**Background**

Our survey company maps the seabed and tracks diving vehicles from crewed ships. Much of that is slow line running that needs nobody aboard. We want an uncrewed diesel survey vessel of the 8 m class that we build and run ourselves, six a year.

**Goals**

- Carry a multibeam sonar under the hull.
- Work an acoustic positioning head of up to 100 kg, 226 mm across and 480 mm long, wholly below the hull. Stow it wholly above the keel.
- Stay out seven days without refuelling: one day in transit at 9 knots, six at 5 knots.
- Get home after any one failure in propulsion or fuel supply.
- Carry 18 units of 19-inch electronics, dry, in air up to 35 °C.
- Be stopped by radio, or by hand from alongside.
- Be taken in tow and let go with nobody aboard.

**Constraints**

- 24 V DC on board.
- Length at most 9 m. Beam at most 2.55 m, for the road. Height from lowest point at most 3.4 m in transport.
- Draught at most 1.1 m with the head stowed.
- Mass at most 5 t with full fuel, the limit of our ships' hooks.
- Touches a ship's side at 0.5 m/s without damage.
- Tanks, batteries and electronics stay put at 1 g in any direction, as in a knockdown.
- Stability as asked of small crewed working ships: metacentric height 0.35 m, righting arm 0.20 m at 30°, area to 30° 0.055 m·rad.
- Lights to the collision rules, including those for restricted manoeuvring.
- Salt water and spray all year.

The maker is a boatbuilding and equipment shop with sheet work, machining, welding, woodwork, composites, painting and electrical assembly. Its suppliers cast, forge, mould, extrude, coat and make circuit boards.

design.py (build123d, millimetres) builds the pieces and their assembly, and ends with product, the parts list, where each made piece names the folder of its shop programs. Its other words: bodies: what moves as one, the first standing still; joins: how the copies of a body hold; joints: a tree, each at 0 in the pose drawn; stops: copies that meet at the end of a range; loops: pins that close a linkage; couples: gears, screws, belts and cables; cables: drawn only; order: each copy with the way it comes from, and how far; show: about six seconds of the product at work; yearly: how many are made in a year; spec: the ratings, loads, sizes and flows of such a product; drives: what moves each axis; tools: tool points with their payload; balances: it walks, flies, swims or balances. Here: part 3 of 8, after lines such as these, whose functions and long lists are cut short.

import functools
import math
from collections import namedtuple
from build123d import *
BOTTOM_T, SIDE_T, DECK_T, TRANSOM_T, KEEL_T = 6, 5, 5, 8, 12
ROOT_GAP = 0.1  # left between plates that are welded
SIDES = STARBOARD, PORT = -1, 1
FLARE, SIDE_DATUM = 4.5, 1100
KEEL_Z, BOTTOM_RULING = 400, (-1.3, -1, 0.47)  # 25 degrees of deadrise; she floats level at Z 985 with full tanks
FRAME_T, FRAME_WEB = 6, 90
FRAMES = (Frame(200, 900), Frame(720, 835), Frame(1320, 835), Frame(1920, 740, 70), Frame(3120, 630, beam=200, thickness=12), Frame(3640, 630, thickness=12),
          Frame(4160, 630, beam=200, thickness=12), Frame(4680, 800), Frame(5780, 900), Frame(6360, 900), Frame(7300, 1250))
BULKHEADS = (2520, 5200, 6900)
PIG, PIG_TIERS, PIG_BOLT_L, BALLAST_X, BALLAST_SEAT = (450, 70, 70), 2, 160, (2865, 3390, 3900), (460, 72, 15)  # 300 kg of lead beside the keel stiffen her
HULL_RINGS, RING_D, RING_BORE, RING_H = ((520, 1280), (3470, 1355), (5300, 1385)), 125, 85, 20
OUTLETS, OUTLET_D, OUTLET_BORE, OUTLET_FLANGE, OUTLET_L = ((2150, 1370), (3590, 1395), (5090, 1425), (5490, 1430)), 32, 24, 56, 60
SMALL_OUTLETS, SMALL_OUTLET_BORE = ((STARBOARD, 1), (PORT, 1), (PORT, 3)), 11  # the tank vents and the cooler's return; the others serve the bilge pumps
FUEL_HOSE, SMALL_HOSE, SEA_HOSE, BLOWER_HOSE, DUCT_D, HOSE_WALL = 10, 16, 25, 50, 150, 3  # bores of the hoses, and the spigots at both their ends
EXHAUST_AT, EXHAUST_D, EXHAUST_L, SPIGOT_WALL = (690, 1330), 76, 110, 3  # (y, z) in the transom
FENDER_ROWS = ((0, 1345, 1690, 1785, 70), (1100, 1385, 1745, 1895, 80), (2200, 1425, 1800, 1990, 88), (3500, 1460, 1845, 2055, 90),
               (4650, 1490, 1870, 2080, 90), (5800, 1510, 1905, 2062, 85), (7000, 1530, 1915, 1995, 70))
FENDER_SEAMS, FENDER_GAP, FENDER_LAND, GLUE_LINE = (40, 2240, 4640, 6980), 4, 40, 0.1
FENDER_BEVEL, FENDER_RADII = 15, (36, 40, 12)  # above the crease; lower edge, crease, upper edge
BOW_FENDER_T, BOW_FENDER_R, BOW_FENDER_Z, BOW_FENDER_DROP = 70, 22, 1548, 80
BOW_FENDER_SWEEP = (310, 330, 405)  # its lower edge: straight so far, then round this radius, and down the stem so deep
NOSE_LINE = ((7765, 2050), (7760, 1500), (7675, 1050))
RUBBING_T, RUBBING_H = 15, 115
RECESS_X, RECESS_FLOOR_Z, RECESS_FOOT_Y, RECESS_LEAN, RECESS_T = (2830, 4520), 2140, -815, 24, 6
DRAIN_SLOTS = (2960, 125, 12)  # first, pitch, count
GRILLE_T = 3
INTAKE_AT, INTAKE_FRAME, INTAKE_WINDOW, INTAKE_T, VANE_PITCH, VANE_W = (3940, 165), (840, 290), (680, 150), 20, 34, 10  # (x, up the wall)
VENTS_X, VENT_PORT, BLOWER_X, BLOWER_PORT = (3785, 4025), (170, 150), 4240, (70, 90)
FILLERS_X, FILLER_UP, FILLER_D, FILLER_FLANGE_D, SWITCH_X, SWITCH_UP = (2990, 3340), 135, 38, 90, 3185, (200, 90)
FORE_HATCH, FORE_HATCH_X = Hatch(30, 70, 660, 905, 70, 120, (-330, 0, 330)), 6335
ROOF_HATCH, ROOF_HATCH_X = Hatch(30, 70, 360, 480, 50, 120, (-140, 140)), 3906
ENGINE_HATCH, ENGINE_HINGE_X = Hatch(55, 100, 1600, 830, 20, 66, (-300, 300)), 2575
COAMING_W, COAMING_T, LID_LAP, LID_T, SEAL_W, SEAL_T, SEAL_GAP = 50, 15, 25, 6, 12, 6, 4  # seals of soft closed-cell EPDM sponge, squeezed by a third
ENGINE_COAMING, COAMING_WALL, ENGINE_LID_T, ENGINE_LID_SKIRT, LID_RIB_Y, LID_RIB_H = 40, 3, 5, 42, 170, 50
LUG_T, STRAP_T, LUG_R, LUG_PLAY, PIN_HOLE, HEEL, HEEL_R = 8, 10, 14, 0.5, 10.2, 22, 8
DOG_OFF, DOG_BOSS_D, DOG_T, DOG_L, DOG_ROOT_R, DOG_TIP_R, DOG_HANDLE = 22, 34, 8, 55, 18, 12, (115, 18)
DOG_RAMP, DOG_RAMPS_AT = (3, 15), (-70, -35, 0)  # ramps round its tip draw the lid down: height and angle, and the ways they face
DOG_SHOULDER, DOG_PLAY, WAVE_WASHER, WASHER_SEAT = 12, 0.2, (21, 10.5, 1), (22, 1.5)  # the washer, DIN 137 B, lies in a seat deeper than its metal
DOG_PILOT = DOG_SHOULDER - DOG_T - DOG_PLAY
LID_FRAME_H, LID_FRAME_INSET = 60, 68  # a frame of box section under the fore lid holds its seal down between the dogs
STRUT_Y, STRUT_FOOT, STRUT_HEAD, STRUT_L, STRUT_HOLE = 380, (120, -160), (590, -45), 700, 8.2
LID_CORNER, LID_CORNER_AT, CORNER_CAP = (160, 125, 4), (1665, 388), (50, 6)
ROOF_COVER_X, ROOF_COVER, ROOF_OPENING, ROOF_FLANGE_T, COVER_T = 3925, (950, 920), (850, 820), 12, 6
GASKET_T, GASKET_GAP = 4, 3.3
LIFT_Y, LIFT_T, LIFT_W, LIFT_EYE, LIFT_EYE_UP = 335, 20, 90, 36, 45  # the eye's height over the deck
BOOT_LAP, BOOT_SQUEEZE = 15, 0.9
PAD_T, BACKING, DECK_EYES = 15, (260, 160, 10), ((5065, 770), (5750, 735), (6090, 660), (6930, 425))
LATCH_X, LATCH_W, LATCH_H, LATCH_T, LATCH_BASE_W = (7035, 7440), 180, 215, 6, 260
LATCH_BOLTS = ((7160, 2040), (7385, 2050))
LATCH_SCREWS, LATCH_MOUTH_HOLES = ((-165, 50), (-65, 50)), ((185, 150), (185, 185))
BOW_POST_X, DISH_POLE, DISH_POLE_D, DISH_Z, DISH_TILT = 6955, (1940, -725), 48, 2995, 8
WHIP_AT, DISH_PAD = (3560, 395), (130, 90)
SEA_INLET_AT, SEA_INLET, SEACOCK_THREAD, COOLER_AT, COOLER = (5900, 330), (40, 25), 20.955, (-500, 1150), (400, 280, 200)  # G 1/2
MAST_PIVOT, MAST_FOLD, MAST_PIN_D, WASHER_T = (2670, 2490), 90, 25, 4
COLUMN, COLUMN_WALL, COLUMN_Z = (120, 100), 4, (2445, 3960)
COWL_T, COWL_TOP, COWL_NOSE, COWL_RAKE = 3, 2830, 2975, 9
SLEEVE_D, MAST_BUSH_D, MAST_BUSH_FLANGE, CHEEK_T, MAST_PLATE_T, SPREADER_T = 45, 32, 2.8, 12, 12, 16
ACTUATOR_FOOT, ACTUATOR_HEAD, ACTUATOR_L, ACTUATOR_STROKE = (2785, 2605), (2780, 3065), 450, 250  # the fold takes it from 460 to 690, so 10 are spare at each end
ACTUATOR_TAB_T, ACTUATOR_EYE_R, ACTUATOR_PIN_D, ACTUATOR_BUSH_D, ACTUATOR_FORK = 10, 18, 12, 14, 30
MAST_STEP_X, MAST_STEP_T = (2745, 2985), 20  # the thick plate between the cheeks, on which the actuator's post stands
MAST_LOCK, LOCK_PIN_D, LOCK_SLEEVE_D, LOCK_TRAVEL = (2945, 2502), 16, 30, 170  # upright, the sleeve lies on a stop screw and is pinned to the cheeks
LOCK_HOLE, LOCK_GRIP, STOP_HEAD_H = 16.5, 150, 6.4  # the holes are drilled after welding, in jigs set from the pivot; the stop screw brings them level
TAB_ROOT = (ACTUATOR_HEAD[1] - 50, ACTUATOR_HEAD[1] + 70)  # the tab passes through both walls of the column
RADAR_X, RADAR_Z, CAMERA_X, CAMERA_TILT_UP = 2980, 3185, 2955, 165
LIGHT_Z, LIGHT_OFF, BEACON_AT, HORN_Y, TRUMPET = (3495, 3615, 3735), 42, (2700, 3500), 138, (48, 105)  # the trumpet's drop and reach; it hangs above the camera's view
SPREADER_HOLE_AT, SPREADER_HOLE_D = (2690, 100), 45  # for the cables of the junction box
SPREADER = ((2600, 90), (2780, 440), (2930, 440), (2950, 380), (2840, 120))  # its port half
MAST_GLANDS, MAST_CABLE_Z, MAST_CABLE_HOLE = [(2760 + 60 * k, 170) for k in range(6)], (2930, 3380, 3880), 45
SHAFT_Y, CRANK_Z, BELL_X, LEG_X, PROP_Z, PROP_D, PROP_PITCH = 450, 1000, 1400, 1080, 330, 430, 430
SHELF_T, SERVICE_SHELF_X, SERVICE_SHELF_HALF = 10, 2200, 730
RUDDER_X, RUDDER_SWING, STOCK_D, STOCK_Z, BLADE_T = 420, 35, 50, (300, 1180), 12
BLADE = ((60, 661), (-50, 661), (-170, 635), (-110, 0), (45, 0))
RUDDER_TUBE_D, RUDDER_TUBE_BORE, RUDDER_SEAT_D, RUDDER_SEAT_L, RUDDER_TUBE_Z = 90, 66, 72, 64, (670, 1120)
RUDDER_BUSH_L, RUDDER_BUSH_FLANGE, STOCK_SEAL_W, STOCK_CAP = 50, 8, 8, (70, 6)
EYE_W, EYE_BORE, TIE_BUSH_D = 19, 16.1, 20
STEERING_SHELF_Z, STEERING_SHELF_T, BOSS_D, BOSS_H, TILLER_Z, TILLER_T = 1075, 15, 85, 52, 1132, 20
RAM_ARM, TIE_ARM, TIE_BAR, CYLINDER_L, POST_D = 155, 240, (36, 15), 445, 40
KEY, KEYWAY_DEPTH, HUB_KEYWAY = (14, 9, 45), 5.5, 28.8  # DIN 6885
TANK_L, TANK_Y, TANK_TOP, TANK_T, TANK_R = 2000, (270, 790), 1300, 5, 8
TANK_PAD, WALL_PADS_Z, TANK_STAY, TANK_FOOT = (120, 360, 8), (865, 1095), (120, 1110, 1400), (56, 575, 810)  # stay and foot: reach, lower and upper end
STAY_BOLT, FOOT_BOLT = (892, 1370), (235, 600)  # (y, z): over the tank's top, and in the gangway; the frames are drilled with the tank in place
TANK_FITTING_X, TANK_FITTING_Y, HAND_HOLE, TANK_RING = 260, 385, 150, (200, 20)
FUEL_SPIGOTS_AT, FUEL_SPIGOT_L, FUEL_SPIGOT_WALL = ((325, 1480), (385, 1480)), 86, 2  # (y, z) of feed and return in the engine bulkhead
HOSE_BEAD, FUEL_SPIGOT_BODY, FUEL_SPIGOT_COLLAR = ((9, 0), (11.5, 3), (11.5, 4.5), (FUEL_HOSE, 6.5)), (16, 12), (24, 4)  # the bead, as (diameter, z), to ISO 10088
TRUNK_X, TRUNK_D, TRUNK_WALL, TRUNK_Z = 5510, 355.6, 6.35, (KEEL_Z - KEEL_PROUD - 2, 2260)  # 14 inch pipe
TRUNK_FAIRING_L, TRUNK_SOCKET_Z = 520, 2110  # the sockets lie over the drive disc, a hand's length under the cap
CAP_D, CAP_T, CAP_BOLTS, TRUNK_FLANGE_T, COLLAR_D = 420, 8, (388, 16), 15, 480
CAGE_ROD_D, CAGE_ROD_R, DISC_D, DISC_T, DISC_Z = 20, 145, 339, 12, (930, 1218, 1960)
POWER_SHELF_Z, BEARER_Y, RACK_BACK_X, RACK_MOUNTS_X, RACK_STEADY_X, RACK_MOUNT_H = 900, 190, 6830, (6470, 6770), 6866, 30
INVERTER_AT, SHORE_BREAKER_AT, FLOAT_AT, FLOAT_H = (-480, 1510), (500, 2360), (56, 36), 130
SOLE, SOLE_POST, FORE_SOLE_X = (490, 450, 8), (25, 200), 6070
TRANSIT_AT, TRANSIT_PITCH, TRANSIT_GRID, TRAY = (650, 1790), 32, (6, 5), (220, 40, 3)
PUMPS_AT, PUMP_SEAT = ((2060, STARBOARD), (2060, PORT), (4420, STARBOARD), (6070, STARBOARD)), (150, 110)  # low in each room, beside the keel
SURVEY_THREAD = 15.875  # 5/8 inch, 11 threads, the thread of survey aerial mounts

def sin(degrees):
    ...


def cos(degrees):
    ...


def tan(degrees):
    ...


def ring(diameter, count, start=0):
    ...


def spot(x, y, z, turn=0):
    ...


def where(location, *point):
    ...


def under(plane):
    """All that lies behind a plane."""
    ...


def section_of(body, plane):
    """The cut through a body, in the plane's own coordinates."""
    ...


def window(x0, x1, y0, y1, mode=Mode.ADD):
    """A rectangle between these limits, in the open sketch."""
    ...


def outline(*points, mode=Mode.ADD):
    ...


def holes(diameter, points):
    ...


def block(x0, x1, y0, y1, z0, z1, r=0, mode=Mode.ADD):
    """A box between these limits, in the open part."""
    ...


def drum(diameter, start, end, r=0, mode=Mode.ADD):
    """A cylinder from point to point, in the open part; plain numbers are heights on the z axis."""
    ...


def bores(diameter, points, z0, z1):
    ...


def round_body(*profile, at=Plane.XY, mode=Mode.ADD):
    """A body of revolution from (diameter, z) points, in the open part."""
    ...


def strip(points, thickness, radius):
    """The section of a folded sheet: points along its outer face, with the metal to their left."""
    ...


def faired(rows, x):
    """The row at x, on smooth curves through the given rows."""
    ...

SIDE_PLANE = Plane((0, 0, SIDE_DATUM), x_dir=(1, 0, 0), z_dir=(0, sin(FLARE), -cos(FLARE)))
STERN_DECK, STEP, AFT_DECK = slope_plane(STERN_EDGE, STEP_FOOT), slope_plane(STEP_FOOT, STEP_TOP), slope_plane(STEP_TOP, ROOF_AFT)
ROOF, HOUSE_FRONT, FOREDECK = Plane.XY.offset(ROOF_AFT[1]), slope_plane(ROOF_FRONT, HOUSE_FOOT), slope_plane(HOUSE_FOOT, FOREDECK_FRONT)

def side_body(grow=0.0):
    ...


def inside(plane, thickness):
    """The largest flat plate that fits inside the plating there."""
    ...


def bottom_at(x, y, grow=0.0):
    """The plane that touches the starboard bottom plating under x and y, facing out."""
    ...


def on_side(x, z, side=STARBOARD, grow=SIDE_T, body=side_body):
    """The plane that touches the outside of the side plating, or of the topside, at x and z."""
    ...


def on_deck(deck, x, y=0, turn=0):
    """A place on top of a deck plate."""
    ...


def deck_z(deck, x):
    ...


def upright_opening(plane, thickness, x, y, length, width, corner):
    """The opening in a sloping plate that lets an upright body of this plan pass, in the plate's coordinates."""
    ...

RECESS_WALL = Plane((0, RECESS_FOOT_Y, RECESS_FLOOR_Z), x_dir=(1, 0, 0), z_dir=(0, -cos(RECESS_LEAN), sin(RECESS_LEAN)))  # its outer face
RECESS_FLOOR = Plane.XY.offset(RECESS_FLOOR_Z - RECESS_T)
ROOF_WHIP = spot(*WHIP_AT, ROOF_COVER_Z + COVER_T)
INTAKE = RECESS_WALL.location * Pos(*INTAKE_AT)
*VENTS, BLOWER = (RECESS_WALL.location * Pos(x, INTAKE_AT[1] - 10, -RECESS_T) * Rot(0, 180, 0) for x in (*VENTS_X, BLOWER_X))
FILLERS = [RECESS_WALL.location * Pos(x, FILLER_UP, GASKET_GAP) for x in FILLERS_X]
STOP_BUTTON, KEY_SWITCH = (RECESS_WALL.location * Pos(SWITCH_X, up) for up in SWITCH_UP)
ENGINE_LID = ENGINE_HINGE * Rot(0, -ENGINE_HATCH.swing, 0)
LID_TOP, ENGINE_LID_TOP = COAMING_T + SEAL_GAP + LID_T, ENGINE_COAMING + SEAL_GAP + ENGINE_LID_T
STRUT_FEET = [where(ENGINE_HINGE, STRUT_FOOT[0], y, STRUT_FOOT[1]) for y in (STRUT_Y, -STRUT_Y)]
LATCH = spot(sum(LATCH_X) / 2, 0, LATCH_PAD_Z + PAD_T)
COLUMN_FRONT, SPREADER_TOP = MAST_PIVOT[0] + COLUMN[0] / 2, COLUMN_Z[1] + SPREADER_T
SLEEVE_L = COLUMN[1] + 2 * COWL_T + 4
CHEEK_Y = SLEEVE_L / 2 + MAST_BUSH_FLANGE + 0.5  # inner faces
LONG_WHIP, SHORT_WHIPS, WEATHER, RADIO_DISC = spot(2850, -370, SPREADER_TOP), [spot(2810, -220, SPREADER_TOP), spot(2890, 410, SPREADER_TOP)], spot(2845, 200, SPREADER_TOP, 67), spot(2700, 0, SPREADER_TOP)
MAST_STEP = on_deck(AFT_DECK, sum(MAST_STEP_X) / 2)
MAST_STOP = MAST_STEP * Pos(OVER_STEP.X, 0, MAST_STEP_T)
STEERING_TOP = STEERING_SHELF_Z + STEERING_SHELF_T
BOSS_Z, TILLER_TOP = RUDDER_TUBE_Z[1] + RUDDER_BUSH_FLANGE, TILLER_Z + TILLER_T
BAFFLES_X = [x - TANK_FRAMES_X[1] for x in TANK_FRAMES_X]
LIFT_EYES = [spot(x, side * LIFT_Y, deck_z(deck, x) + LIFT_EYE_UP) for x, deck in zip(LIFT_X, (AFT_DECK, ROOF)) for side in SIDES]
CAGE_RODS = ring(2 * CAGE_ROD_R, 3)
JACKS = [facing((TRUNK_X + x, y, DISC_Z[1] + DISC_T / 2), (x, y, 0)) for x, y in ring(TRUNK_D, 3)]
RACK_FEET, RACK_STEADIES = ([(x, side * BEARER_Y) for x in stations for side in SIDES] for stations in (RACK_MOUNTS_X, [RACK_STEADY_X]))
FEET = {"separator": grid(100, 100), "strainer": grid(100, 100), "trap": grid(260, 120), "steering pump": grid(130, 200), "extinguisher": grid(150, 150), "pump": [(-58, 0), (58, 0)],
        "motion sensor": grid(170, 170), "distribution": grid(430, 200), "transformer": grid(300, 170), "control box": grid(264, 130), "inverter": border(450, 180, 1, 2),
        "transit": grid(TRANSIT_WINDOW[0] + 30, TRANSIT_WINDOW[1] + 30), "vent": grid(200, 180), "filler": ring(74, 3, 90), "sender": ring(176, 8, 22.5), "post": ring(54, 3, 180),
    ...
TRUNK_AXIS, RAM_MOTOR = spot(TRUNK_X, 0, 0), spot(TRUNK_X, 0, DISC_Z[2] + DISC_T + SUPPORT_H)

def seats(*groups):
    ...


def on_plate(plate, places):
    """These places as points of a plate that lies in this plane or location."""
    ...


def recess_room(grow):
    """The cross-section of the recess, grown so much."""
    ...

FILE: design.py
def make_sensor_seat():
    with BuildPart() as seat:
        with BuildSketch():
            window(FRAMES[5].x - 15, FRAMES[6].x + 27, -200, 200)
            holes(6, on_plate(Plane.XY, seats("motion sensor")))
        extrude(amount=DISC_T)
    return seat.part


def make_pump_seat():
    with BuildPart() as seat:
        with BuildSketch():
            RectangleRounded(*PUMP_SEAT, 10)
            holes(6, FEET["pump"])
            holes(8, [FLOAT_AT])
        extrude(amount=SHELF_T)
    return seat.part


def make_ballast_seat():
    """Bilge water runs under it."""
    with BuildPart() as seat:
        with BuildSketch():
            Rectangle(*BALLAST_SEAT[:2])
            holes(10, FEET["pig"])
        extrude(amount=BALLAST_SEAT[2])
    return seat.part


def make_ballast_pig():
    with BuildPart() as pig:
        block(-PIG[0] / 2, PIG[0] / 2, -PIG[1] / 2, PIG[1] / 2, 0, PIG[2])
        chamfer(pig.edges().filter_by(Axis.X), 6)
        bores(12, FEET["pig"], 0, PIG[2])
    return pig.part


def make_rack_bearer():
    with BuildPart() as bearer:
        with BuildSketch():
            window(FRAMES[8].x, BULKHEADS[2] - ROOT_GAP, -BEARER_Y - 35, -BEARER_Y + 35)
            holes(8, RACK_FEET[::2])
            holes(6, [(FORE_SOLE_X + x, y) for x, y in FEET["sole"][::2]])
        extrude(amount=SHELF_T)
    return bearer.part


def make_sole():
    with BuildPart() as sole:
        with BuildSketch():
            RectangleRounded(*SOLE[:2], 15)
            with GridLocations(SOLE[0] - 120, 0, 2, 1):
                SlotOverall(110, 30, rotation=90, mode=Mode.SUBTRACT)  # hand holes
            holes(7, FEET["sole"])
        extrude(amount=SOLE[2])
    return sole.part


def tapped_rod(diameter, length, thread, depth):
    with BuildPart() as rod:
        drum(diameter, 0, length)
        drum(thread, length - depth, length, mode=Mode.SUBTRACT)
    return rod.part


def make_sole_post():
    return tapped_rod(*SOLE_POST, 6, 18)


def make_cable_tray():
    width, height, thickness = TRAY
    with BuildPart() as tray:
        with BuildSketch(Plane.YZ):
            add(strip([(-width / 2, height), (-width / 2, 0), (width / 2, 0), (width / 2, height)], thickness, 4))
        extrude(amount=BULKHEADS[1] - BULKHEADS[0] - FRAME_T - 2 * ROOT_GAP)
    return tray.part


def make_lifting_lug():
    foot = 15 - FRAMES[6].beam - DECK_T - LIFT_EYE_UP
    with BuildPart() as lug:
        with BuildSketch():
            Circle(LIFT_W / 2)
            window(-LIFT_W / 2, LIFT_W / 2, foot, 0)
            holes(LIFT_EYE, [(0, 0)])
        extrude(amount=LIFT_T)
    return lug.part


def tube(diameter, wall, length):
    with BuildPart() as pipe:
        with BuildSketch():
            Circle(diameter / 2)
            Circle(diameter / 2 - wall, mode=Mode.SUBTRACT)
        extrude(amount=length)
    return pipe.part


def make_hose_spigot():
    return tube(EXHAUST_D, SPIGOT_WALL, EXHAUST_L)


def make_duct_spigot():
    return tube(DUCT_D, SPIGOT_WALL, EXHAUST_L)


def make_fuel_spigot():
    """A beaded tail at each end; its collar is welded to the bulkhead."""
    (body, length), (collar, width), bore, seat = FUEL_SPIGOT_BODY, FUEL_SPIGOT_COLLAR, FUEL_HOSE - 2 * FUEL_SPIGOT_WALL, (FUEL_SPIGOT_L - FRAME_T) / 2
    with BuildPart() as spigot:
        round_body((bore, 0), *HOSE_BEAD, (FUEL_HOSE, seat - width), (collar, seat - width), (collar, seat), (body, seat), (body, seat + length), (FUEL_HOSE, seat + length),
                   *((d, FUEL_SPIGOT_L - z) for d, z in HOSE_BEAD[::-1]), (bore, FUEL_SPIGOT_L))
    return spigot.part


def make_sea_inlet():
    return disc(*SEA_INLET, (SEACOCK_THREAD, CENTRE))


def make_hull_ring():
    with BuildPart() as guard:
        round_body((RING_BORE, 0), (RING_D, 0), (RING_D, RING_H - 5), (RING_D - 10, RING_H), (RING_BORE + 10, RING_H), (RING_BORE, RING_H - 5))
    return guard.part


def outlet(bore, *tail):
    with BuildPart() as body:
        round_body((bore, -OUTLET_L), *tail, (OUTLET_D, 0), (OUTLET_FLANGE, 0), (OUTLET_FLANGE, 4), (OUTLET_FLANGE - 6, 7), (bore, 7))
    return body.part


def make_outlet():
    return outlet(OUTLET_BORE, (OUTLET_D - 2, -OUTLET_L), (OUTLET_D, 2 - OUTLET_L))


def make_small_outlet():
    return outlet(SMALL_OUTLET_BORE, (SMALL_HOSE - 2, -OUTLET_L), (SMALL_HOSE, 2 - OUTLET_L), (SMALL_HOSE, -20), (OUTLET_D, -15))


# ================================================================ fuel tanks, 500 litres each
def tank_corners(grow=0.0):
    """The port tank's section; its bottom lies on the pads, and they on the floors."""
    inner, outer = TANK_Y[0] - grow, TANK_Y[1] + grow
    floor = lambda y: bottom_at(FRAMES[5].x, y, -ROOT_GAP).origin.Z + FRAMES[5].depth + 0.1 + (TANK_PAD[2] - grow) * math.hypot(1, BOTTOM_RULING[2])
    return [(inner, TANK_TOP + grow), (inner, floor(inner)), (outer, floor(outer)), (outer, TANK_TOP + grow)]


def tank_pads():
    """Where the pads lie on a tank: three under its bottom, three on its inner wall, three on its outer."""
    low_in, low_out = (Vector(0, *corner) for corner in tank_corners()[1:3])
    faces = ((low_in + low_out) / 2, (low_out - low_in).cross(Vector(1, 0, 0))), *((Vector(0, y, z), (0, way, 0)) for y, z, way in zip(TANK_Y, WALL_PADS_Z, SIDES))
    return [Plane(middle + Vector(x, 0, 0), x_dir=(1, 0, 0), z_dir=way).location for middle, way in faces for x in BAFFLES_X]


def make_tank_pad():
    with BuildPart() as plate:
        with BuildSketch():
            RectangleRounded(*TANK_PAD[:2], 40)
        extrude(amount=TANK_PAD[2])
    return plate.part


def make_tank_stay():
    """It butts on an outer pad, clears the side stringer and laps the frame's web."""
    root, (reach, low, high) = TANK_Y[1] + TANK_PAD[2], TANK_STAY
    with BuildPart() as stay:
        with BuildSketch():
            outline((-root, low), (-root, TANK_TOP), (-root - reach / 2, high), (-root - reach, high), (-root - reach, TANK_TOP), (-root - 15, low))
            holes(13, [(-STAY_BOLT[0], STAY_BOLT[1])])
        extrude(amount=TANK_PAD[2])
    return stay.part


def make_tank_foot():
    """It butts on an inner pad and laps the frame's floor."""
    root, (reach, low, high) = TANK_Y[0] - TANK_PAD[2], TANK_FOOT
    with BuildPart() as plate:
        with BuildSketch():
            outline((-root, low), (reach - root, low), (reach - root, (low + high) / 2), (15 - root, high), (-root, high))
            holes(13, [(-FOOT_BOLT[0], FOOT_BOLT[1])])
        extrude(amount=TANK_PAD[2])
    return plate.part


def make_tank_ring():
    with BuildPart() as rim:
        add(disc(*TANK_RING, (HAND_HOLE, CENTRE)))
        bores(6, FEET["sender"], 4, TANK_RING[1])
    return rim.part


def make_tank_gasket():
    return disc(TANK_RING[0], GASKET_T, (HAND_HOLE, CENTRE), (6.6, FEET["sender"]))


def make_tank_bottom():
    top_in, low_in, _, _ = tank_corners()
    with BuildPart() as sheet:
        with BuildSketch(Plane.YZ):
            add(strip([(top_in[0], TANK_TOP - TANK_T), low_in, tank_corners()[2]], TANK_T, TANK_R))
        extrude(amount=TANK_L / 2, both=True)
    return sheet.part


def make_tank_top():
    top_in, _, low_out, top_out = tank_corners()
    with BuildPart() as sheet:
        with BuildSketch(Plane.YZ):
            add(strip([(low_out[0], low_out[1] + TANK_T - 0.2), top_out, top_in], TANK_T, TANK_R))
        extrude(amount=TANK_L / 2, both=True)
        bores(FILLER_D + 2 * ROOT_GAP, [(-TANK_FITTING_X, TANK_FITTING_Y)], TANK_TOP - TANK_T, TANK_TOP)
        bores(HAND_HOLE, [(TANK_FITTING_X, TANK_FITTING_Y)], TANK_TOP - TANK_T, TANK_TOP)
    return sheet.part


def make_tank_end():
    with BuildPart() as end:
        with BuildSketch() as face:
            outline(*tank_corners(-2))
            fillet(face.vertices(), TANK_R + 3)
        extrude(amount=TANK_T)
    return end.part


def make_tank_baffle():
    with BuildPart() as baffle:
        with BuildSketch() as face:
            outline(*tank_corners(-TANK_T - ROOT_GAP))
            chamfer(face.vertices(), 60)
            holes(140, [(sum(TANK_Y) / 2, TANK_TOP - 280)])
        extrude(amount=TANK_T)
    return baffle.part


def make_filler_spigot():
    return tube(FILLER_D, SPIGOT_WALL, 70)


# ================================================================ recess in the starboard topside
def make_recess_floor():
    with BuildPart() as floor:
        with BuildSketch():
            add(inside(RECESS_FLOOR, RECESS_T))
            window(*RECESS_X, -2000, RECESS_FOOT_Y, Mode.INTERSECT)
        extrude(amount=RECESS_T)
    return floor.part


def make_recess_grating():
    first, pitch, count = DRAIN_SLOTS
    with BuildPart() as grating:
        with BuildSketch():
            add(inside(RECESS_FLOOR.offset(RECESS_T), RECESS_T))
            window(RECESS_X[0] + 20, RECESS_X[1] - 20, -2000, RECESS_FOOT_Y - 8, Mode.INTERSECT)
            with Locations(*((first + k * pitch, RECESS_FOOT_Y - 55) for k in range(count))):
                RectangleRounded(pitch / 2, 70, 6, mode=Mode.SUBTRACT)
        extrude(amount=RECESS_T)
    return grating.part


def make_recess_wall():
    plane = RECESS_WALL.offset(-RECESS_T)
    with BuildPart() as wall:
        with BuildSketch():
            add(inside(plane, RECESS_T))
            window(*RECESS_X, 0, 2000, Mode.INTERSECT)
            with Locations(*on_plate(plane, VENTS)):
                RectangleRounded(*VENT_PORT, 15, mode=Mode.SUBTRACT)
            with Locations(*on_plate(plane, [BLOWER])):
                RectangleRounded(*BLOWER_PORT, 15, mode=Mode.SUBTRACT)
            holes(FILLER_D + 6, on_plate(plane, FILLERS))
            holes(6.6, on_plate(plane, seats("fillers")))
            holes(22, on_plate(plane, [STOP_BUTTON, KEY_SWITCH]))  # tapped M22 x 1.5
            holes(5, on_plate(plane, seats("intake", "vents", "blower")))
        extrude(amount=RECESS_T)
    return wall.part


def recess_end(x):
    with BuildPart() as end:
        with BuildSketch():
            add(inside(Plane.YZ.offset(x), RECESS_T))
            add(recess_room(RECESS_T), mode=Mode.INTERSECT)
        extrude(amount=RECESS_T)
    return end.part


def make_recess_aft_end():
    return recess_end(RECESS_X[0] - RECESS_T)


def make_recess_fore_end():
    return recess_end(RECESS_X[1])


def make_intake_grille():
    with BuildPart() as grille:
        with BuildSketch():
            RectangleRounded(*INTAKE_FRAME, 40)
            with GridLocations(VANE_PITCH, 0, INTAKE_WINDOW[0] // VANE_PITCH, 1):
                SlotOverall(INTAKE_WINDOW[1] - 6, VANE_PITCH - VANE_W, rotation=90, mode=Mode.SUBTRACT)
            holes(5.5, FEET["intake"])
            holes(5.5, on_plate(INTAKE, seats("vents", "blower")))  # the tips of the fans' screws
        extrude(amount=GRILLE_T)
    return grille.part

def make_intake_frame():
    with BuildPart() as rim:
        with BuildSketch():
            RectangleRounded(*INTAKE_FRAME, 40)
            RectangleRounded(*INTAKE_WINDOW, 10, mode=Mode.SUBTRACT)
            holes(5.5, FEET["intake"])
        extrude(amount=INTAKE_T)
    return rim.part


# ================================================================ fender
def fender_plane(number):
    """A side fender's own frame (x along its chord, y up the plating, z outward) and its half length."""
    ends = [on_side(x, 1750, grow=SIDE_T + GLUE_LINE).origin for x in (FENDER_SEAMS[number] + FENDER_LAND, FENDER_SEAMS[number + 1] - FENDER_LAND)]
    ends = [p - SIDE_PLANE.z_dir * SIDE_PLANE.to_local_coords(p).Z for p in ends]
    way = (ends[1] - ends[0]).normalized()
    return Plane((ends[0] + ends[1]) / 2, x_dir=way, z_dir=SIDE_PLANE.z_dir.cross(way)), (ends[1] - ends[0]).length / 2 + FENDER_LAND - FENDER_GAP / 2


@functools.cache
def side_fender(number):
    plane, half = fender_plane(number)
    hull = plane.to_local_coords(side_body(SIDE_T + GLUE_LINE))
    with BuildPart() as fender:
        for k in range(5):
            x = half * (k / 2 - 1)
            back = max(hit[0].Z for hit in hull.find_intersection_points(Axis((x, 0, 0), (0, 0, 1))))
            _, *heights, thick = faired(FENDER_ROWS, plane.from_local_coords((x, 0, 0)).X)
            low, knuckle, high = ((z - plane.origin.Z) / cos(FLARE) for z in heights)
            corners = [(low, back + thick), (knuckle, back + thick), (high, back + thick - (high - knuckle) * tan(FENDER_BEVEL))]
            with BuildSketch(Plane.YZ.offset(x)) as section:
                Polygon((high, 0), *corners[::-1], (low, 0), align=None)
                for corner, radius in zip(corners, FENDER_RADII):
                    fillet(section.vertices().sort_by_distance(corner)[0], radius)
        loft()
        add(hull, mode=Mode.SUBTRACT)  # a land stays flat at each end
    return fender.part


def make_aft_fender_starboard():
    return side_fender(0)


def make_mid_fender_starboard():
    return side_fender(1)


def make_fore_fender_starboard():
    return side_fender(2)


def make_aft_fender_port():
    return mirror(side_fender(0), Plane.YZ)


def make_mid_fender_port():
    return mirror(side_fender(1), Plane.YZ)


def make_fore_fender_port():
    return mirror(side_fender(2), Plane.YZ)


def bow_fender_plane():
    """The flat end of the side plating, from the lower aft corner of the bow fender: x forward, y up, z outward."""
    flat = on_side(FENDER_SEAMS[-1] + 300, 1750, grow=SIDE_T + GLUE_LINE)
    way = flat.z_dir.cross(SIDE_PLANE.z_dir)
    seam = on_side(FENDER_SEAMS[-1], 1750, grow=SIDE_T + GLUE_LINE).origin
    corner = flat.origin + way * ((seam - flat.origin).dot(way) + FENDER_GAP)
    return Plane(corner + SIDE_PLANE.z_dir * (corner.Z - BOW_FENDER_Z) / cos(FLARE), x_dir=way, z_dir=flat.z_dir)


BOW_FENDER_H, BOW_FENDER_L = FENDER_ROWS[-1][3] - BOW_FENDER_Z, 1000


def before_nose():
    """All that lies ahead of the nose, in the bow fender's frame."""
    face = Face(Wire.make_polygon([(x, -500, z) for x, z in (*NOSE_LINE, (8500, NOSE_LINE[-1][1]), (8500, NOSE_LINE[0][1]))]))
    return bow_fender_plane().to_local_coords(Solid.extrude(face, (0, 1000, 0)))


@functools.cache
def make_bow_fender_starboard():
    straight, radius, depth = BOW_FENDER_SWEEP
    heel = (straight + radius * sin(80), -radius * (1 - cos(80)))
    toe = (heel[0] + (depth + heel[1]) / tan(80), -depth)
    with BuildPart() as fender:
        with BuildSketch() as side:
            with BuildLine():
                Polyline((straight, 0), (0, 0), (0, BOW_FENDER_H), (BOW_FENDER_L, BOW_FENDER_H - BOW_FENDER_DROP), (BOW_FENDER_L, -depth), toe, heel)
                RadiusArc((straight, 0), heel, radius)
            make_face()
            fillet(side.vertices().sort_by_distance(toe)[0], 40)
        extrude(amount=BOW_FENDER_T)
        fillet([e for e in fender.edges().group_by(Axis.Z)[-1] if 1 < e.center().X < BOW_FENDER_L - 1], BOW_FENDER_R)
        add(bow_fender_plane().to_local_coords(under(Plane.XZ.offset(GLUE_LINE / 2))), mode=Mode.SUBTRACT)  # mitred to its twin
        add(before_nose(), mode=Mode.SUBTRACT)
    return fender.part


def make_bow_fender_port():
    return mirror(make_bow_fender_starboard(), Plane.YZ)


def make_rubbing_strip():
    top = lambda x: BOW_FENDER_H - BOW_FENDER_R / 2 - BOW_FENDER_DROP * x / BOW_FENDER_L
    with BuildPart() as pad:
        with BuildSketch():
            outline((70, top(70)), (210, top(210) - RUBBING_H), (BOW_FENDER_L, top(BOW_FENDER_L) - RUBBING_H), (BOW_FENDER_L, top(BOW_FENDER_L)))
            add(section_of(before_nose(), Plane.XY.offset(BOW_FENDER_T)), mode=Mode.SUBTRACT)
        extrude(amount=RUBBING_T)
    return pad.part


def make_nose_pad():
    with BuildPart() as pad:
        with BuildSketch():
            RectangleRounded(RUBBING_H, 96, 10)
        extrude(amount=RUBBING_T)
    return pad.part


# ================================================================ hatches
def hatch_rim(hatch, inner, outer, thickness):
    """A flat frame round a hatch's opening, from inner to outer off its edge."""
    with BuildPart() as rim:
        with BuildSketch():
            RectangleRounded(hatch.length + 2 * outer, hatch.width + 2 * outer, hatch.corner + outer)
            if inner is not None:
                RectangleRounded(hatch.length + 2 * inner, hatch.width + 2 * inner, hatch.corner + inner, mode=Mode.SUBTRACT)
        extrude(amount=thickness)
    return rim.part


def hatch_seal(hatch, land):
    return hatch_rim(hatch, (land - SEAL_W) / 2, (land + SEAL_W) / 2, SEAL_T)


def make_fore_coaming():
    return hatch_rim(FORE_HATCH, 0, COAMING_W, COAMING_T)


def make_fore_seal():
    return hatch_seal(FORE_HATCH, LID_LAP)


def make_fore_lid():
    return hatch_rim(FORE_HATCH, None, LID_LAP, LID_T)


def make_roof_coaming():
    return hatch_rim(ROOF_HATCH, 0, COAMING_W, COAMING_T)


def make_roof_seal():
    return hatch_seal(ROOF_HATCH, LID_LAP)


def make_roof_lid():
    return hatch_rim(ROOF_HATCH, None, LID_LAP, LID_T)


def make_engine_seal():
    return hatch_seal(ENGINE_HATCH, ENGINE_COAMING)


def coaming_bar(opening, height=ENGINE_COAMING):
    """A box section, mitred at both ends."""
    half = ENGINE_COAMING / 2
    with BuildPart() as bar:
        with BuildSketch(Plane.YZ):
            Rectangle(ENGINE_COAMING, height)
            Rectangle(ENGINE_COAMING - 2 * COAMING_WALL, height - 2 * COAMING_WALL, mode=Mode.SUBTRACT)
        extrude(amount=opening, both=True)
        with BuildSketch():
            outline((-opening / 2, -half), (opening / 2, -half), (opening / 2 + 2 * half, half), (-opening / 2 - 2 * half, half))
        extrude(amount=height / 2, both=True, mode=Mode.INTERSECT)
    return bar.part


def make_long_coaming():
    return coaming_bar(ENGINE_HATCH.length)


def make_short_coaming():
    return coaming_bar(ENGINE_HATCH.width)


def make_long_lid_bar():
    return coaming_bar(FORE_HATCH.width - 2 * LID_FRAME_INSET, LID_FRAME_H)


def make_short_lid_bar():
    return coaming_bar(FORE_HATCH.length - 2 * LID_FRAME_INSET, LID_FRAME_H)


ENGINE_LID_LAP = ENGINE_COAMING + 10


def make_engine_lid():
    half, top = ENGINE_HATCH.width / 2 + ENGINE_LID_LAP, ENGINE_LID_TOP - ENGINE_HATCH.height
    with BuildPart() as lid:
        with BuildSketch(Plane.YZ.offset(ENGINE_HATCH.near - ENGINE_LID_LAP)):
            add(strip([(half, top - ENGINE_LID_SKIRT), (half, top), (-half, top), (-half, top - ENGINE_LID_SKIRT)], ENGINE_LID_T, 1.5 * ENGINE_LID_T))
        extrude(amount=ENGINE_HATCH.length + 2 * ENGINE_LID_LAP)
        bores(6.6, on_plate(ENGINE_LID, seats("rest")), top - ENGINE_LID_T, top)
    return lid.part


def make_lid_rib():
    start, end, top = ENGINE_HATCH.near + 20, ENGINE_HATCH.near + ENGINE_HATCH.length - 40, ENGINE_LID_TOP - ENGINE_LID_T - ENGINE_HATCH.height
    with BuildPart() as rib:
        with BuildSketch():
            outline((start, top), (start, top - 10), (start + 120, top - LID_RIB_H), (end - 120, top - LID_RIB_H), (end, top - 10), (end, top))
        extrude(amount=ENGINE_LID_T)
    return rib.part


def make_lid_corner():
    with BuildPart() as plate:
        with BuildSketch():
            RectangleRounded(*LID_CORNER[:2], 15)
        extrude(amount=LID_CORNER[2])
    return plate.part


def make_corner_cap():
    return disc(*CORNER_CAP)


def lug(reach, hole, back=25, front=19):
    """An eye on a foot that lies so far from its pin."""
    with BuildPart() as eye:
        with BuildSketch():
            Circle(LUG_R)
            outline((-back, -reach), (front, -reach), (LUG_R, 0), (-LUG_R, 0))
            holes(hole, [(0, 0)])
        extrude(amount=LUG_T)
    return eye.part


def make_hinge_lug():
    return lug(FORE_HATCH.height, PIN_HOLE)


def make_engine_hinge_lug():
    return lug(ENGINE_HATCH.height, PIN_HOLE, 35, 35)


def make_strut_foot_lug():
    return lug(BULKHEADS[0] - STRUT_FEET[0].X, STRUT_HOLE, 30, 30)


def make_strut_head_lug():
    return lug(ENGINE_LID_TOP - ENGINE_LID_T - ENGINE_HATCH.height - STRUT_HEAD[1], STRUT_HOLE, 30, 30)


def hinge_strap(hatch, lid_top, lid_edge):
    """The lid's half of a hinge. Its heel comes down on the deck when the lid is open."""
    heel, level = Vector(-HEEL, HEEL_R - hatch.height).rotate(Axis.Z, -hatch.swing), lid_top - hatch.height
    with BuildPart() as strap:
        with BuildSketch():
            Circle(LUG_R)
            outline((0, level), (lid_edge + 70, level), (lid_edge + 70, level + 6), (lid_edge, LUG_R - 2), (0, LUG_R - 2))
            SlotCenterPoint(heel / 2, heel, 2 * HEEL_R)
            holes(PIN_HOLE, [(0, 0)])
        extrude(amount=STRAP_T)
    return strap.part


def make_hinge_strap():
    return hinge_strap(FORE_HATCH, LID_TOP, FORE_HATCH.near - LID_LAP)


def make_engine_hinge_strap():
    return hinge_strap(ENGINE_HATCH, ENGINE_LID_TOP, ENGINE_HATCH.near - ENGINE_LID_LAP)


def tapped_post(diameter, height, thread, depth, *counterbores):
    """A round post, tapped in its top; each counterbore has a diameter and a depth."""
    with BuildPart() as post:
        drum(diameter, 0, height)
        chamfer(post.edges(), 1)
        for size, deep in ((thread, depth), *counterbores):
            drum(size, height - deep, height, mode=Mode.SUBTRACT)
    return post.part


def make_dog_boss():
    return tapped_post(DOG_BOSS_D, LID_TOP, 8, 21, (10, DOG_PILOT), WASHER_SEAT)


def make_engine_dog_boss():
    return tapped_post(DOG_BOSS_D, ENGINE_LID_TOP, 8, 21, (10, DOG_PILOT), WASHER_SEAT)


def dog_ramps():
    """The lines at which the dog's ramps leave its tip, with the metal to their left."""
    return [(Vector(DOG_L, 0) + Vector(DOG_TIP_R, 0).rotate(Axis.Z, angle), Vector(0, 1).rotate(Axis.Z, angle)) for angle in DOG_RAMPS_AT]


def make_dog():
    with BuildPart() as dog:
        with BuildSketch():
            Circle(DOG_ROOT_R)
            outline((0, 1 - DOG_ROOT_R), (DOG_L, -DOG_TIP_R), (DOG_L, DOG_TIP_R), (0, DOG_ROOT_R - 1))
            SlotCenterPoint((0, DOG_HANDLE[0] / 2), (0, DOG_HANDLE[0]), DOG_HANDLE[1])  # shut, the handle lies along the coaming
            with Locations((DOG_L, 0)):
                Circle(DOG_TIP_R)
            holes(PIN_HOLE, [(0, 0)])
        extrude(amount=DOG_T)
        for point, way in dog_ramps():
            split(bisect_by=Plane(point + Vector(0, 0, DOG_RAMP[0]), z_dir=way.rotate(Axis.Z, 90) * sin(DOG_RAMP[1]) + Vector(0, 0, cos(DOG_RAMP[1]))))
    return dog.part


def roof_frame(thickness, hole):
    with BuildPart() as rim:
        with BuildSketch():
            RectangleRounded(*ROOF_COVER, 30)
            RectangleRounded(*ROOF_OPENING, 30, mode=Mode.SUBTRACT)
            holes(hole, FEET["roof cover"])
        extrude(amount=thickness)
    return rim.part


def make_roof_flange():
    return roof_frame(ROOF_FLANGE_T, 8)


def make_roof_gasket():
    return roof_frame(GASKET_T, 9)


def make_roof_cover():
    middle = spot(ROOF_COVER_X, 0, 0)
    with BuildPart() as cover:
        with BuildSketch():
            RectangleRounded(*ROOF_COVER, 30)
            with Locations((ROOF_HATCH_X - ROOF_COVER_X, 0)):
                RectangleRounded(ROOF_HATCH.width, ROOF_HATCH.length, ROOF_HATCH.corner, mode=Mode.SUBTRACT)
            with Locations(*on_plate(middle, LIFT_EYES[2:])):
                Rectangle(LIFT_T + 2, LIFT_W + 2, mode=Mode.SUBTRACT)
            holes(9, FEET["roof cover"])
            holes(12.5, on_plate(middle, [ROOF_WHIP]))
        extrude(amount=COVER_T)
    return cover.part


def make_lug_boot():
    """It shuts the cover's slot round a lifting lug."""
    with BuildPart() as boot:
        with BuildSketch():
            RectangleRounded(LIFT_T + 2 * BOOT_LAP, LIFT_W + 2 * BOOT_LAP, 10)
            Rectangle(LIFT_T - 2 * BOOT_SQUEEZE, LIFT_W - 2 * BOOT_SQUEEZE, mode=Mode.SUBTRACT)
        extrude(amount=GASKET_T)
    return boot.part


# ================================================================ deck fittings
def pad(length, width, tapped):
    with BuildPart() as plate:
        with BuildSketch():
            RectangleRounded(length, width, 15)
            holes(10, tapped)
        extrude(amount=PAD_T)
    return plate.part


def make_cleat_pad():
    return pad(220, 90, FEET["cleat"])


def make_cleat_backing():
    with BuildPart() as plate:
        with BuildSketch():
            RectangleRounded(*BACKING[:2], 30)
        extrude(amount=BACKING[2])
    return plate.part


def make_latch_pad():
    return pad(LATCH_X[1] - LATCH_X[0], LATCH_BASE_W, FEET["latch"])


def make_dish_pad():
    with BuildPart() as plate:
        with BuildSketch():
            RectangleRounded(*DISH_PAD, 15)
        extrude(amount=PAD_T)
    return plate.part


def make_deck_eye():
    with BuildPart() as eye:
        with BuildSketch() as side:
            outline((-30, 0), (30, 0), (14, 28), (-14, 28))
            fillet(side.vertices().group_by(Axis.Y)[-1], 10)
            holes(12, [(0, 14)])
        extrude(amount=LUG_T)
    return eye.part


def make_latch_cover():
    half, length = LATCH_W / 2, LATCH_X[1] - LATCH_X[0]
    with BuildPart() as cover:
        with BuildSketch(Plane.YZ):
            add(strip([(half, 90), (half, LATCH_H), (-half, LATCH_H), (-half, 90)], LATCH_T, 1.5 * LATCH_T))
        extrude(amount=length / 2, both=True)
        for x, z in LATCH_BOLTS:
            drum(13, Vector(x, -half, z) - LATCH.position, Vector(x, half, z) - LATCH.position, mode=Mode.SUBTRACT)
        for x, z in LATCH_MOUTH_HOLES:
            drum(9, (x, -half, z), (x, half, z), mode=Mode.SUBTRACT)
        bores(7, LATCH_SCREWS, LATCH_H - LATCH_T, LATCH_H)
    return cover.part


DISH_POLE_FOOT, DISH_POLE_TOP = deck_z(AFT_DECK.offset(PAD_T), DISH_POLE[0]), DISH_Z - 45


def make_dish_pole():
    with BuildPart() as pole:
        with Locations((0, 0, -10)):
            add(tube(DISH_POLE_D, SPIGOT_WALL, DISH_POLE_TOP - DISH_POLE_FOOT + 10))
        split(bisect_by=Plane((0, 0, 0), z_dir=AFT_DECK.z_dir))
    return pole.part


# ================================================================ mast
def make_mast_cheek():
    x, z = MAST_PIVOT
    with BuildPart() as cheek:
        with BuildSketch():
            with Locations(MAST_PIVOT):
                Circle(45)
            outline((x - 75, deck_z(AFT_DECK, x - 75)), (x + 330, deck_z(AFT_DECK, x + 330)), (x + 300, z + 40), (x, z + 40), (x - 44, z))
            holes(MAST_PIN_D, [MAST_PIVOT])
            holes(LOCK_HOLE, [MAST_LOCK])
        extrude(amount=CHEEK_T)
    return cheek.part


def make_mast_step():
    with BuildPart() as plate:
        with BuildSketch():
            Rectangle(MAST_STEP_X[1] - MAST_STEP_X[0], 2 * (CHEEK_Y - ROOT_GAP))
            holes(10, on_plate(MAST_STEP, [MAST_STOP]))
        extrude(amount=MAST_STEP_T)
    return plate.part


def make_actuator_post():
    (x, z), r, step = ACTUATOR_FOOT, ACTUATOR_EYE_R, AFT_DECK.offset(MAST_STEP_T)
    toe = MAST_LOCK[0] - 30
    with BuildPart() as post:
        with BuildSketch():
            with Locations(ACTUATOR_FOOT):
                Circle(r)
            outline((x - r, z), (x - r, deck_z(step, x - r)), (toe, deck_z(step, toe)), (toe, deck_z(step, toe) + 15), (x + r, z))
            holes(ACTUATOR_BUSH_D, [ACTUATOR_FOOT])
        extrude(amount=ACTUATOR_TAB_T)
    return post.part


def make_actuator_tab():
    (x, z), r, (low, high), back = ACTUATOR_HEAD, ACTUATOR_EYE_R, TAB_ROOT, COLUMN_FRONT - COLUMN[0]
    with BuildPart() as tab:
        with BuildSketch():
            with Locations(ACTUATOR_HEAD):
                Circle(r)
            outline((x, z - r), (x, z + r), (COLUMN_FRONT, high), (back, high), (back, low), (COLUMN_FRONT, low), (x - 25, z - r))
            holes(ACTUATOR_BUSH_D, [ACTUATOR_HEAD])
        extrude(amount=ACTUATOR_TAB_T)
    return tab.part


def make_lock_sleeve():
    return disc(LOCK_SLEEVE_D, SLEEVE_L, (LOCK_HOLE, CENTRE))


def make_column_half():
    x, y = COLUMN[0] / 2, COLUMN[1] / 2
    with BuildPart() as half:
        with BuildSketch(Plane.XY.offset(COLUMN_Z[0])):
            add(strip([(x, ROOT_GAP / 2), (x, y), (-x, y), (-x, ROOT_GAP / 2)], COLUMN_WALL, COLUMN_WALL))
        extrude(amount=COLUMN_Z[1] - COLUMN_Z[0])
        for diameter, z in ((SLEEVE_D + ROOT_GAP, MAST_PIVOT[1]), *((MAST_CABLE_HOLE, z) for z in MAST_CABLE_Z)):
            drum(diameter, (0, 0, z), (0, y, z), mode=Mode.SUBTRACT)
        block(-x, x, 0, (ACTUATOR_TAB_T + ROOT_GAP) / 2, TAB_ROOT[0] - ROOT_GAP, TAB_ROOT[1] + ROOT_GAP, mode=Mode.SUBTRACT)
    return half.part


def make_mast_cowl():
    half, rake = COLUMN[1] / 2 + COWL_T, Vector(-sin(COWL_RAKE), 0, cos(COWL_RAKE))
    with BuildLine(Plane(Vector(COWL_NOSE, 0, COWL_TOP) + rake * 100, x_dir=Vector(0, 1, 0).cross(rake), z_dir=rake)) as plan:
        Line((-500, -half), (-half, -half))
        ThreePointArc((-half, -half), (0, 0), (-half, half))
        Line((-half, half), (-500, half))
    back = MAST_PIVOT[0] - 40
    with BuildPart() as blank:
        with BuildSketch(Plane.XZ):
            outline((back, COLUMN_Z[0]), (MAST_PIVOT[0] + 90, COLUMN_Z[0]), (3100, deck_z(AFT_DECK, 3100) + 25), (3100, COWL_TOP), (back, COWL_TOP))
            holes(SLEEVE_D + ROOT_GAP, [MAST_PIVOT])
            holes(LOCK_SLEEVE_D + ROOT_GAP, [MAST_LOCK])
        extrude(amount=COLUMN[1], both=True)
    skin = Shell((Shell.extrude(plan.wire(), rake * -700) & blank.part).faces())
    with BuildPart() as cowl:
        add(min((Solid.thicken(skin, way * COWL_T) for way in SIDES), key=lambda body: body.volume))
    return cowl.part


def bush(outer, bore, length, flange, flange_d):
    """A flanged bush standing on its flange, with lead-ins."""
    top = flange + length
    with BuildPart() as body:
        round_body((bore + 1, 0), (flange_d, 0), (flange_d, flange), (outer, flange), (outer, top - 1), (outer - 2, top), (bore + 1, top), (bore, top - 0.5), (bore, 0.5))
    return body.part


def make_mast_sleeve(bore=MAST_BUSH_D):
    """Bored in the welded mast."""
    end = ((SLEEVE_D, 0.5), (SLEEVE_D - 1, 0), (MAST_BUSH_D + 1, 0), (bore, (MAST_BUSH_D + 1 - bore) / 2))
    with BuildPart() as sleeve:
        round_body(*end, *((d, SLEEVE_L - z) for d, z in end[::-1]))
    return sleeve.part


def make_mast_bush():
    return bush(MAST_BUSH_D + 0.08, MAST_PIN_D + 0.15, 30, MAST_BUSH_FLANGE, SLEEVE_D)  # captive: its flange lies between sleeve and cheek


MAST_PIN_L = 2 * (CHEEK_Y + CHEEK_T) + 0.5


def make_mast_pin():
    shank = MAST_PIN_D - 0.05
    with BuildPart() as pin:
        round_body((0, -6), (38, -6), (40, -5), (40, 0), (shank, 0), (shank, MAST_PIN_L - 1), (shank - 2, MAST_PIN_L), (0, MAST_PIN_L))
        drum(10, MAST_PIN_L - 26, MAST_PIN_L, mode=Mode.SUBTRACT)
    return pin.part


def make_pin_washer():
    return disc(40, WASHER_T, (10.5, CENTRE))


def make_mast_ledge():
    with BuildPart() as ledge:
        with BuildSketch() as plan:
            window(COLUMN_FRONT, CAMERA_X - 50, -135, 135)
            fillet(plan.vertices(), 25)
            window(COLUMN_FRONT, CAMERA_X, -COLUMN[1], COLUMN[1])
            with Locations((CAMERA_X, 0)):
                Circle(COLUMN[1])
            window(COLUMN_FRONT, COLUMN_FRONT + 110, -30, 30, Mode.SUBTRACT)  # the actuator swings here
            holes(6, on_plate(Plane.XY, seats("camera", "side lights")))
        extrude(amount=MAST_PLATE_T)
    return ledge.part


def make_radar_platform():
    with BuildPart() as platform:
        with BuildSketch() as plan:
            outline((COLUMN_FRONT, -60), (RADAR_X - 60, -195), (RADAR_X + 40, -195), (RADAR_X + 110, -130), (RADAR_X + 110, 130), (RADAR_X + 40, 195), (RADAR_X - 60, 195), (COLUMN_FRONT, 60))
            fillet([v for v in plan.vertices() if v.X > COLUMN_FRONT + 1], 30)
            holes(9, on_plate(Plane.XY, seats("radar")))
            holes(6, on_plate(Plane.XY, seats("horn")))
        extrude(amount=MAST_PLATE_T)
    return platform.part


def make_radar_gusset():
    top = RADAR_Z - MAST_PLATE_T
    with BuildPart() as gusset:
        with BuildSketch():
            outline((COLUMN_FRONT, top), (COLUMN_FRONT, top - 90), (COLUMN_FRONT + 15, top - 90), (COLUMN_FRONT + 130, top - 45), (RADAR_X, top - 12), (RADAR_X, top))
        extrude(amount=LUG_T)
    return gusset.part


def make_light_bracket():
    with BuildPart() as bracket:
        with BuildSketch():
            Circle(36)
            window(-LIGHT_OFF, 0, -36, 36)
            holes(12, [(0, 0)])
        extrude(amount=MAST_PLATE_T)
    return bracket.part


def make_stern_bracket():
    with BuildPart() as bracket:
        with BuildSketch() as plan:
            outline((-LIGHT_OFF, -36), (-15, -58), (30, -58), (30, 58), (-15, 58), (-LIGHT_OFF, 36))
            fillet(plan.vertices().group_by(Axis.X)[-1], 15)
            holes(6, FEET["across"])
        extrude(amount=MAST_PLATE_T)
    return bracket.part


def make_spreader():
    with BuildPart() as spreader:
        with BuildSketch() as plan:
            outline(*SPREADER, *((x, -y) for x, y in SPREADER[::-1]))
            fillet(plan.vertices(), 20)
            holes(SURVEY_THREAD, on_plate(Plane.XY, [LONG_WHIP, *SHORT_WHIPS, RADIO_DISC]))
            holes(12, on_plate(Plane.XY, [WEATHER]))  # its lead
            holes(SPREADER_HOLE_D, [(SPREADER_HOLE_AT[0], side * SPREADER_HOLE_AT[1]) for side in SIDES])
            holes(6, on_plate(Plane.XY, seats("weather", "mast cameras", "junction box")))
        extrude(amount=SPREADER_T)
    return spreader.part


# ================================================================ steering
KEY_Z = BOSS_Z + BOSS_H / 2


def make_rudder_stock():
    with BuildPart() as stock:
        drum(STOCK_D, *STOCK_Z)
        chamfer(stock.edges().group_by(Axis.Z)[-1], 2)
        with BuildSketch(Plane.YZ.offset(STOCK_D / 2 - KEYWAY_DEPTH)):
            with Locations((0, KEY_Z)):
                SlotOverall(KEY[2], KEY[0], rotation=90)
        extrude(amount=KEY[1], mode=Mode.SUBTRACT)
        drum(10, STOCK_Z[1] - 20, STOCK_Z[1], mode=Mode.SUBTRACT)
    return stock.part


def make_stock_cap():
    """The rudder hangs from it, on the tiller boss."""
    return disc(*STOCK_CAP, (10.5, CENTRE))


def make_rudder_blade():
    with BuildPart() as blade:
        with BuildSketch() as side:
            outline(*BLADE)
            fillet([v for v in side.vertices() if v.Y < BLADE[0][1]], 40)
            window(-STOCK_D / 2 - 0.1, STOCK_D / 2 + 0.1, STOCK_Z[0], STOCK_Z[1], Mode.SUBTRACT)
        extrude(amount=BLADE_T)
    return blade.part


def make_rudder_tube(bore=RUDDER_SEAT_D):
    """Its two seats are bored in line in the welded hull."""
    length = RUDDER_TUBE_Z[1] - RUDDER_TUBE_Z[0]
    seat = ((RUDDER_TUBE_D, 0), (RUDDER_SEAT_D + 2, 0), (bore, (RUDDER_SEAT_D + 2 - bore) / 2), (bore, RUDDER_SEAT_L), (RUDDER_TUBE_BORE, RUDDER_SEAT_L))
    with BuildPart() as housing:
        round_body(*seat, *((d, length - z) for d, z in seat[::-1]))
    return housing.part


def make_rudder_bush():
    return bush(RUDDER_SEAT_D + 0.1, STOCK_D + 0.4, RUDDER_BUSH_L, RUDDER_BUSH_FLANGE, RUDDER_TUBE_D)  # water swells it; blade and tiller boss keep the two in the tube


def make_tiller_boss():
    with BuildPart() as boss:
        add(tube(BOSS_D, (BOSS_D - STOCK_D - 0.15) / 2, BOSS_H))  # the set screw takes up the play
        chamfer(boss.edges().filter_by(GeomType.CIRCLE), 1)
        block(0, HUB_KEYWAY, -KEY[0] / 2, KEY[0] / 2, 0, BOSS_H, mode=Mode.SUBTRACT)
        drum(10, (0, 0, TILLER_TOP + 15 - BOSS_Z), (0, BOSS_D, TILLER_TOP + 15 - BOSS_Z), mode=Mode.SUBTRACT)
    return boss.part


def make_tiller_arm():
    with BuildPart() as arm:
        with BuildSketch():
            Circle(BOSS_D / 2 + 15)
            outline((0, -36), (TIE_ARM, -22), (TIE_ARM, 22), (0, 36))
            with Locations((TIE_ARM, 0)):
                Circle(22)
            holes(BOSS_D + ROOT_GAP, [(0, 0)])
            holes(12, [(RAM_ARM, 0), (TIE_ARM, 0)])
        extrude(amount=TILLER_T)
    return arm.part


def make_tie_bar():
    with BuildPart() as bar:
        with BuildSketch():
            SlotCenterToCenter(2 * SHAFT_Y, TIE_BAR[0], rotation=90)
            holes(TIE_BUSH_D, [(0, side * SHAFT_Y) for side in SIDES])
        extrude(amount=TIE_BAR[1])
    return bar.part


def make_tie_bush():
    with BuildPart() as liner:
        add(tube(TIE_BUSH_D + 0.06, (TIE_BUSH_D + 0.06 - EYE_BORE) / 2, TIE_BAR[1]))
        chamfer(liner.edges().filter_by(GeomType.CIRCLE), 0.4)
    return liner.part


def make_steering_post():
    return tapped_post(POST_D, TILLER_TOP - STEERING_TOP, 12, 24)


def make_trunk():
    with BuildPart() as trunk:
        with Locations((0, 0, TRUNK_Z[0])):
            add(tube(TRUNK_D, TRUNK_WALL, TRUNK_Z[1] - TRUNK_Z[0]))
        drum(25, (0, -TRUNK_D, TRUNK_SOCKET_Z), (0, TRUNK_D, TRUNK_SOCKET_Z), mode=Mode.SUBTRACT)
        for at in JACKS:
            drum(13, *(where(at, 0, 0, z) - TRUNK_AXIS.position for z in (-20, 20)), mode=Mode.SUBTRACT)
    return trunk.part


def disc(diameter, thickness, *drilled):
    """A round plate with its holes, as (diameter, points)."""
    with BuildPart() as plate:
        with BuildSketch():
            Circle(diameter / 2)
            for size, points in drilled:
                holes(size, points)
        extrude(amount=thickness)
    return plate.part


CENTRE = [(0, 0)]
COLLAR = on_deck(FOREDECK, TRUNK_X)


def make_trunk_collar():
    with BuildPart() as collar:
        with BuildSketch():
            Circle(COLLAR_D / 2)
            add(upright_opening(Plane(COLLAR), LUG_T, TRUNK_X, 0, TRUNK_D, TRUNK_D, TRUNK_D / 2), mode=Mode.SUBTRACT)
        extrude(amount=LUG_T)
    return collar.part


def make_trunk_flange():
    return disc(CAP_D, TRUNK_FLANGE_T, (TRUNK_D + ROOT_GAP, CENTRE), (8, ring(*CAP_BOLTS)))


def make_cap_gasket():
    return disc(CAP_D, GASKET_T, (TRUNK_D - 2 * TRUNK_WALL, CENTRE), (9, ring(*CAP_BOLTS)))


def make_trunk_cap():
    return disc(CAP_D, CAP_T, (9, ring(*CAP_BOLTS)), (10.5, CAGE_RODS))


GUSSET_ANGLES = (22.5, 67.5, 112.5, 157.5)
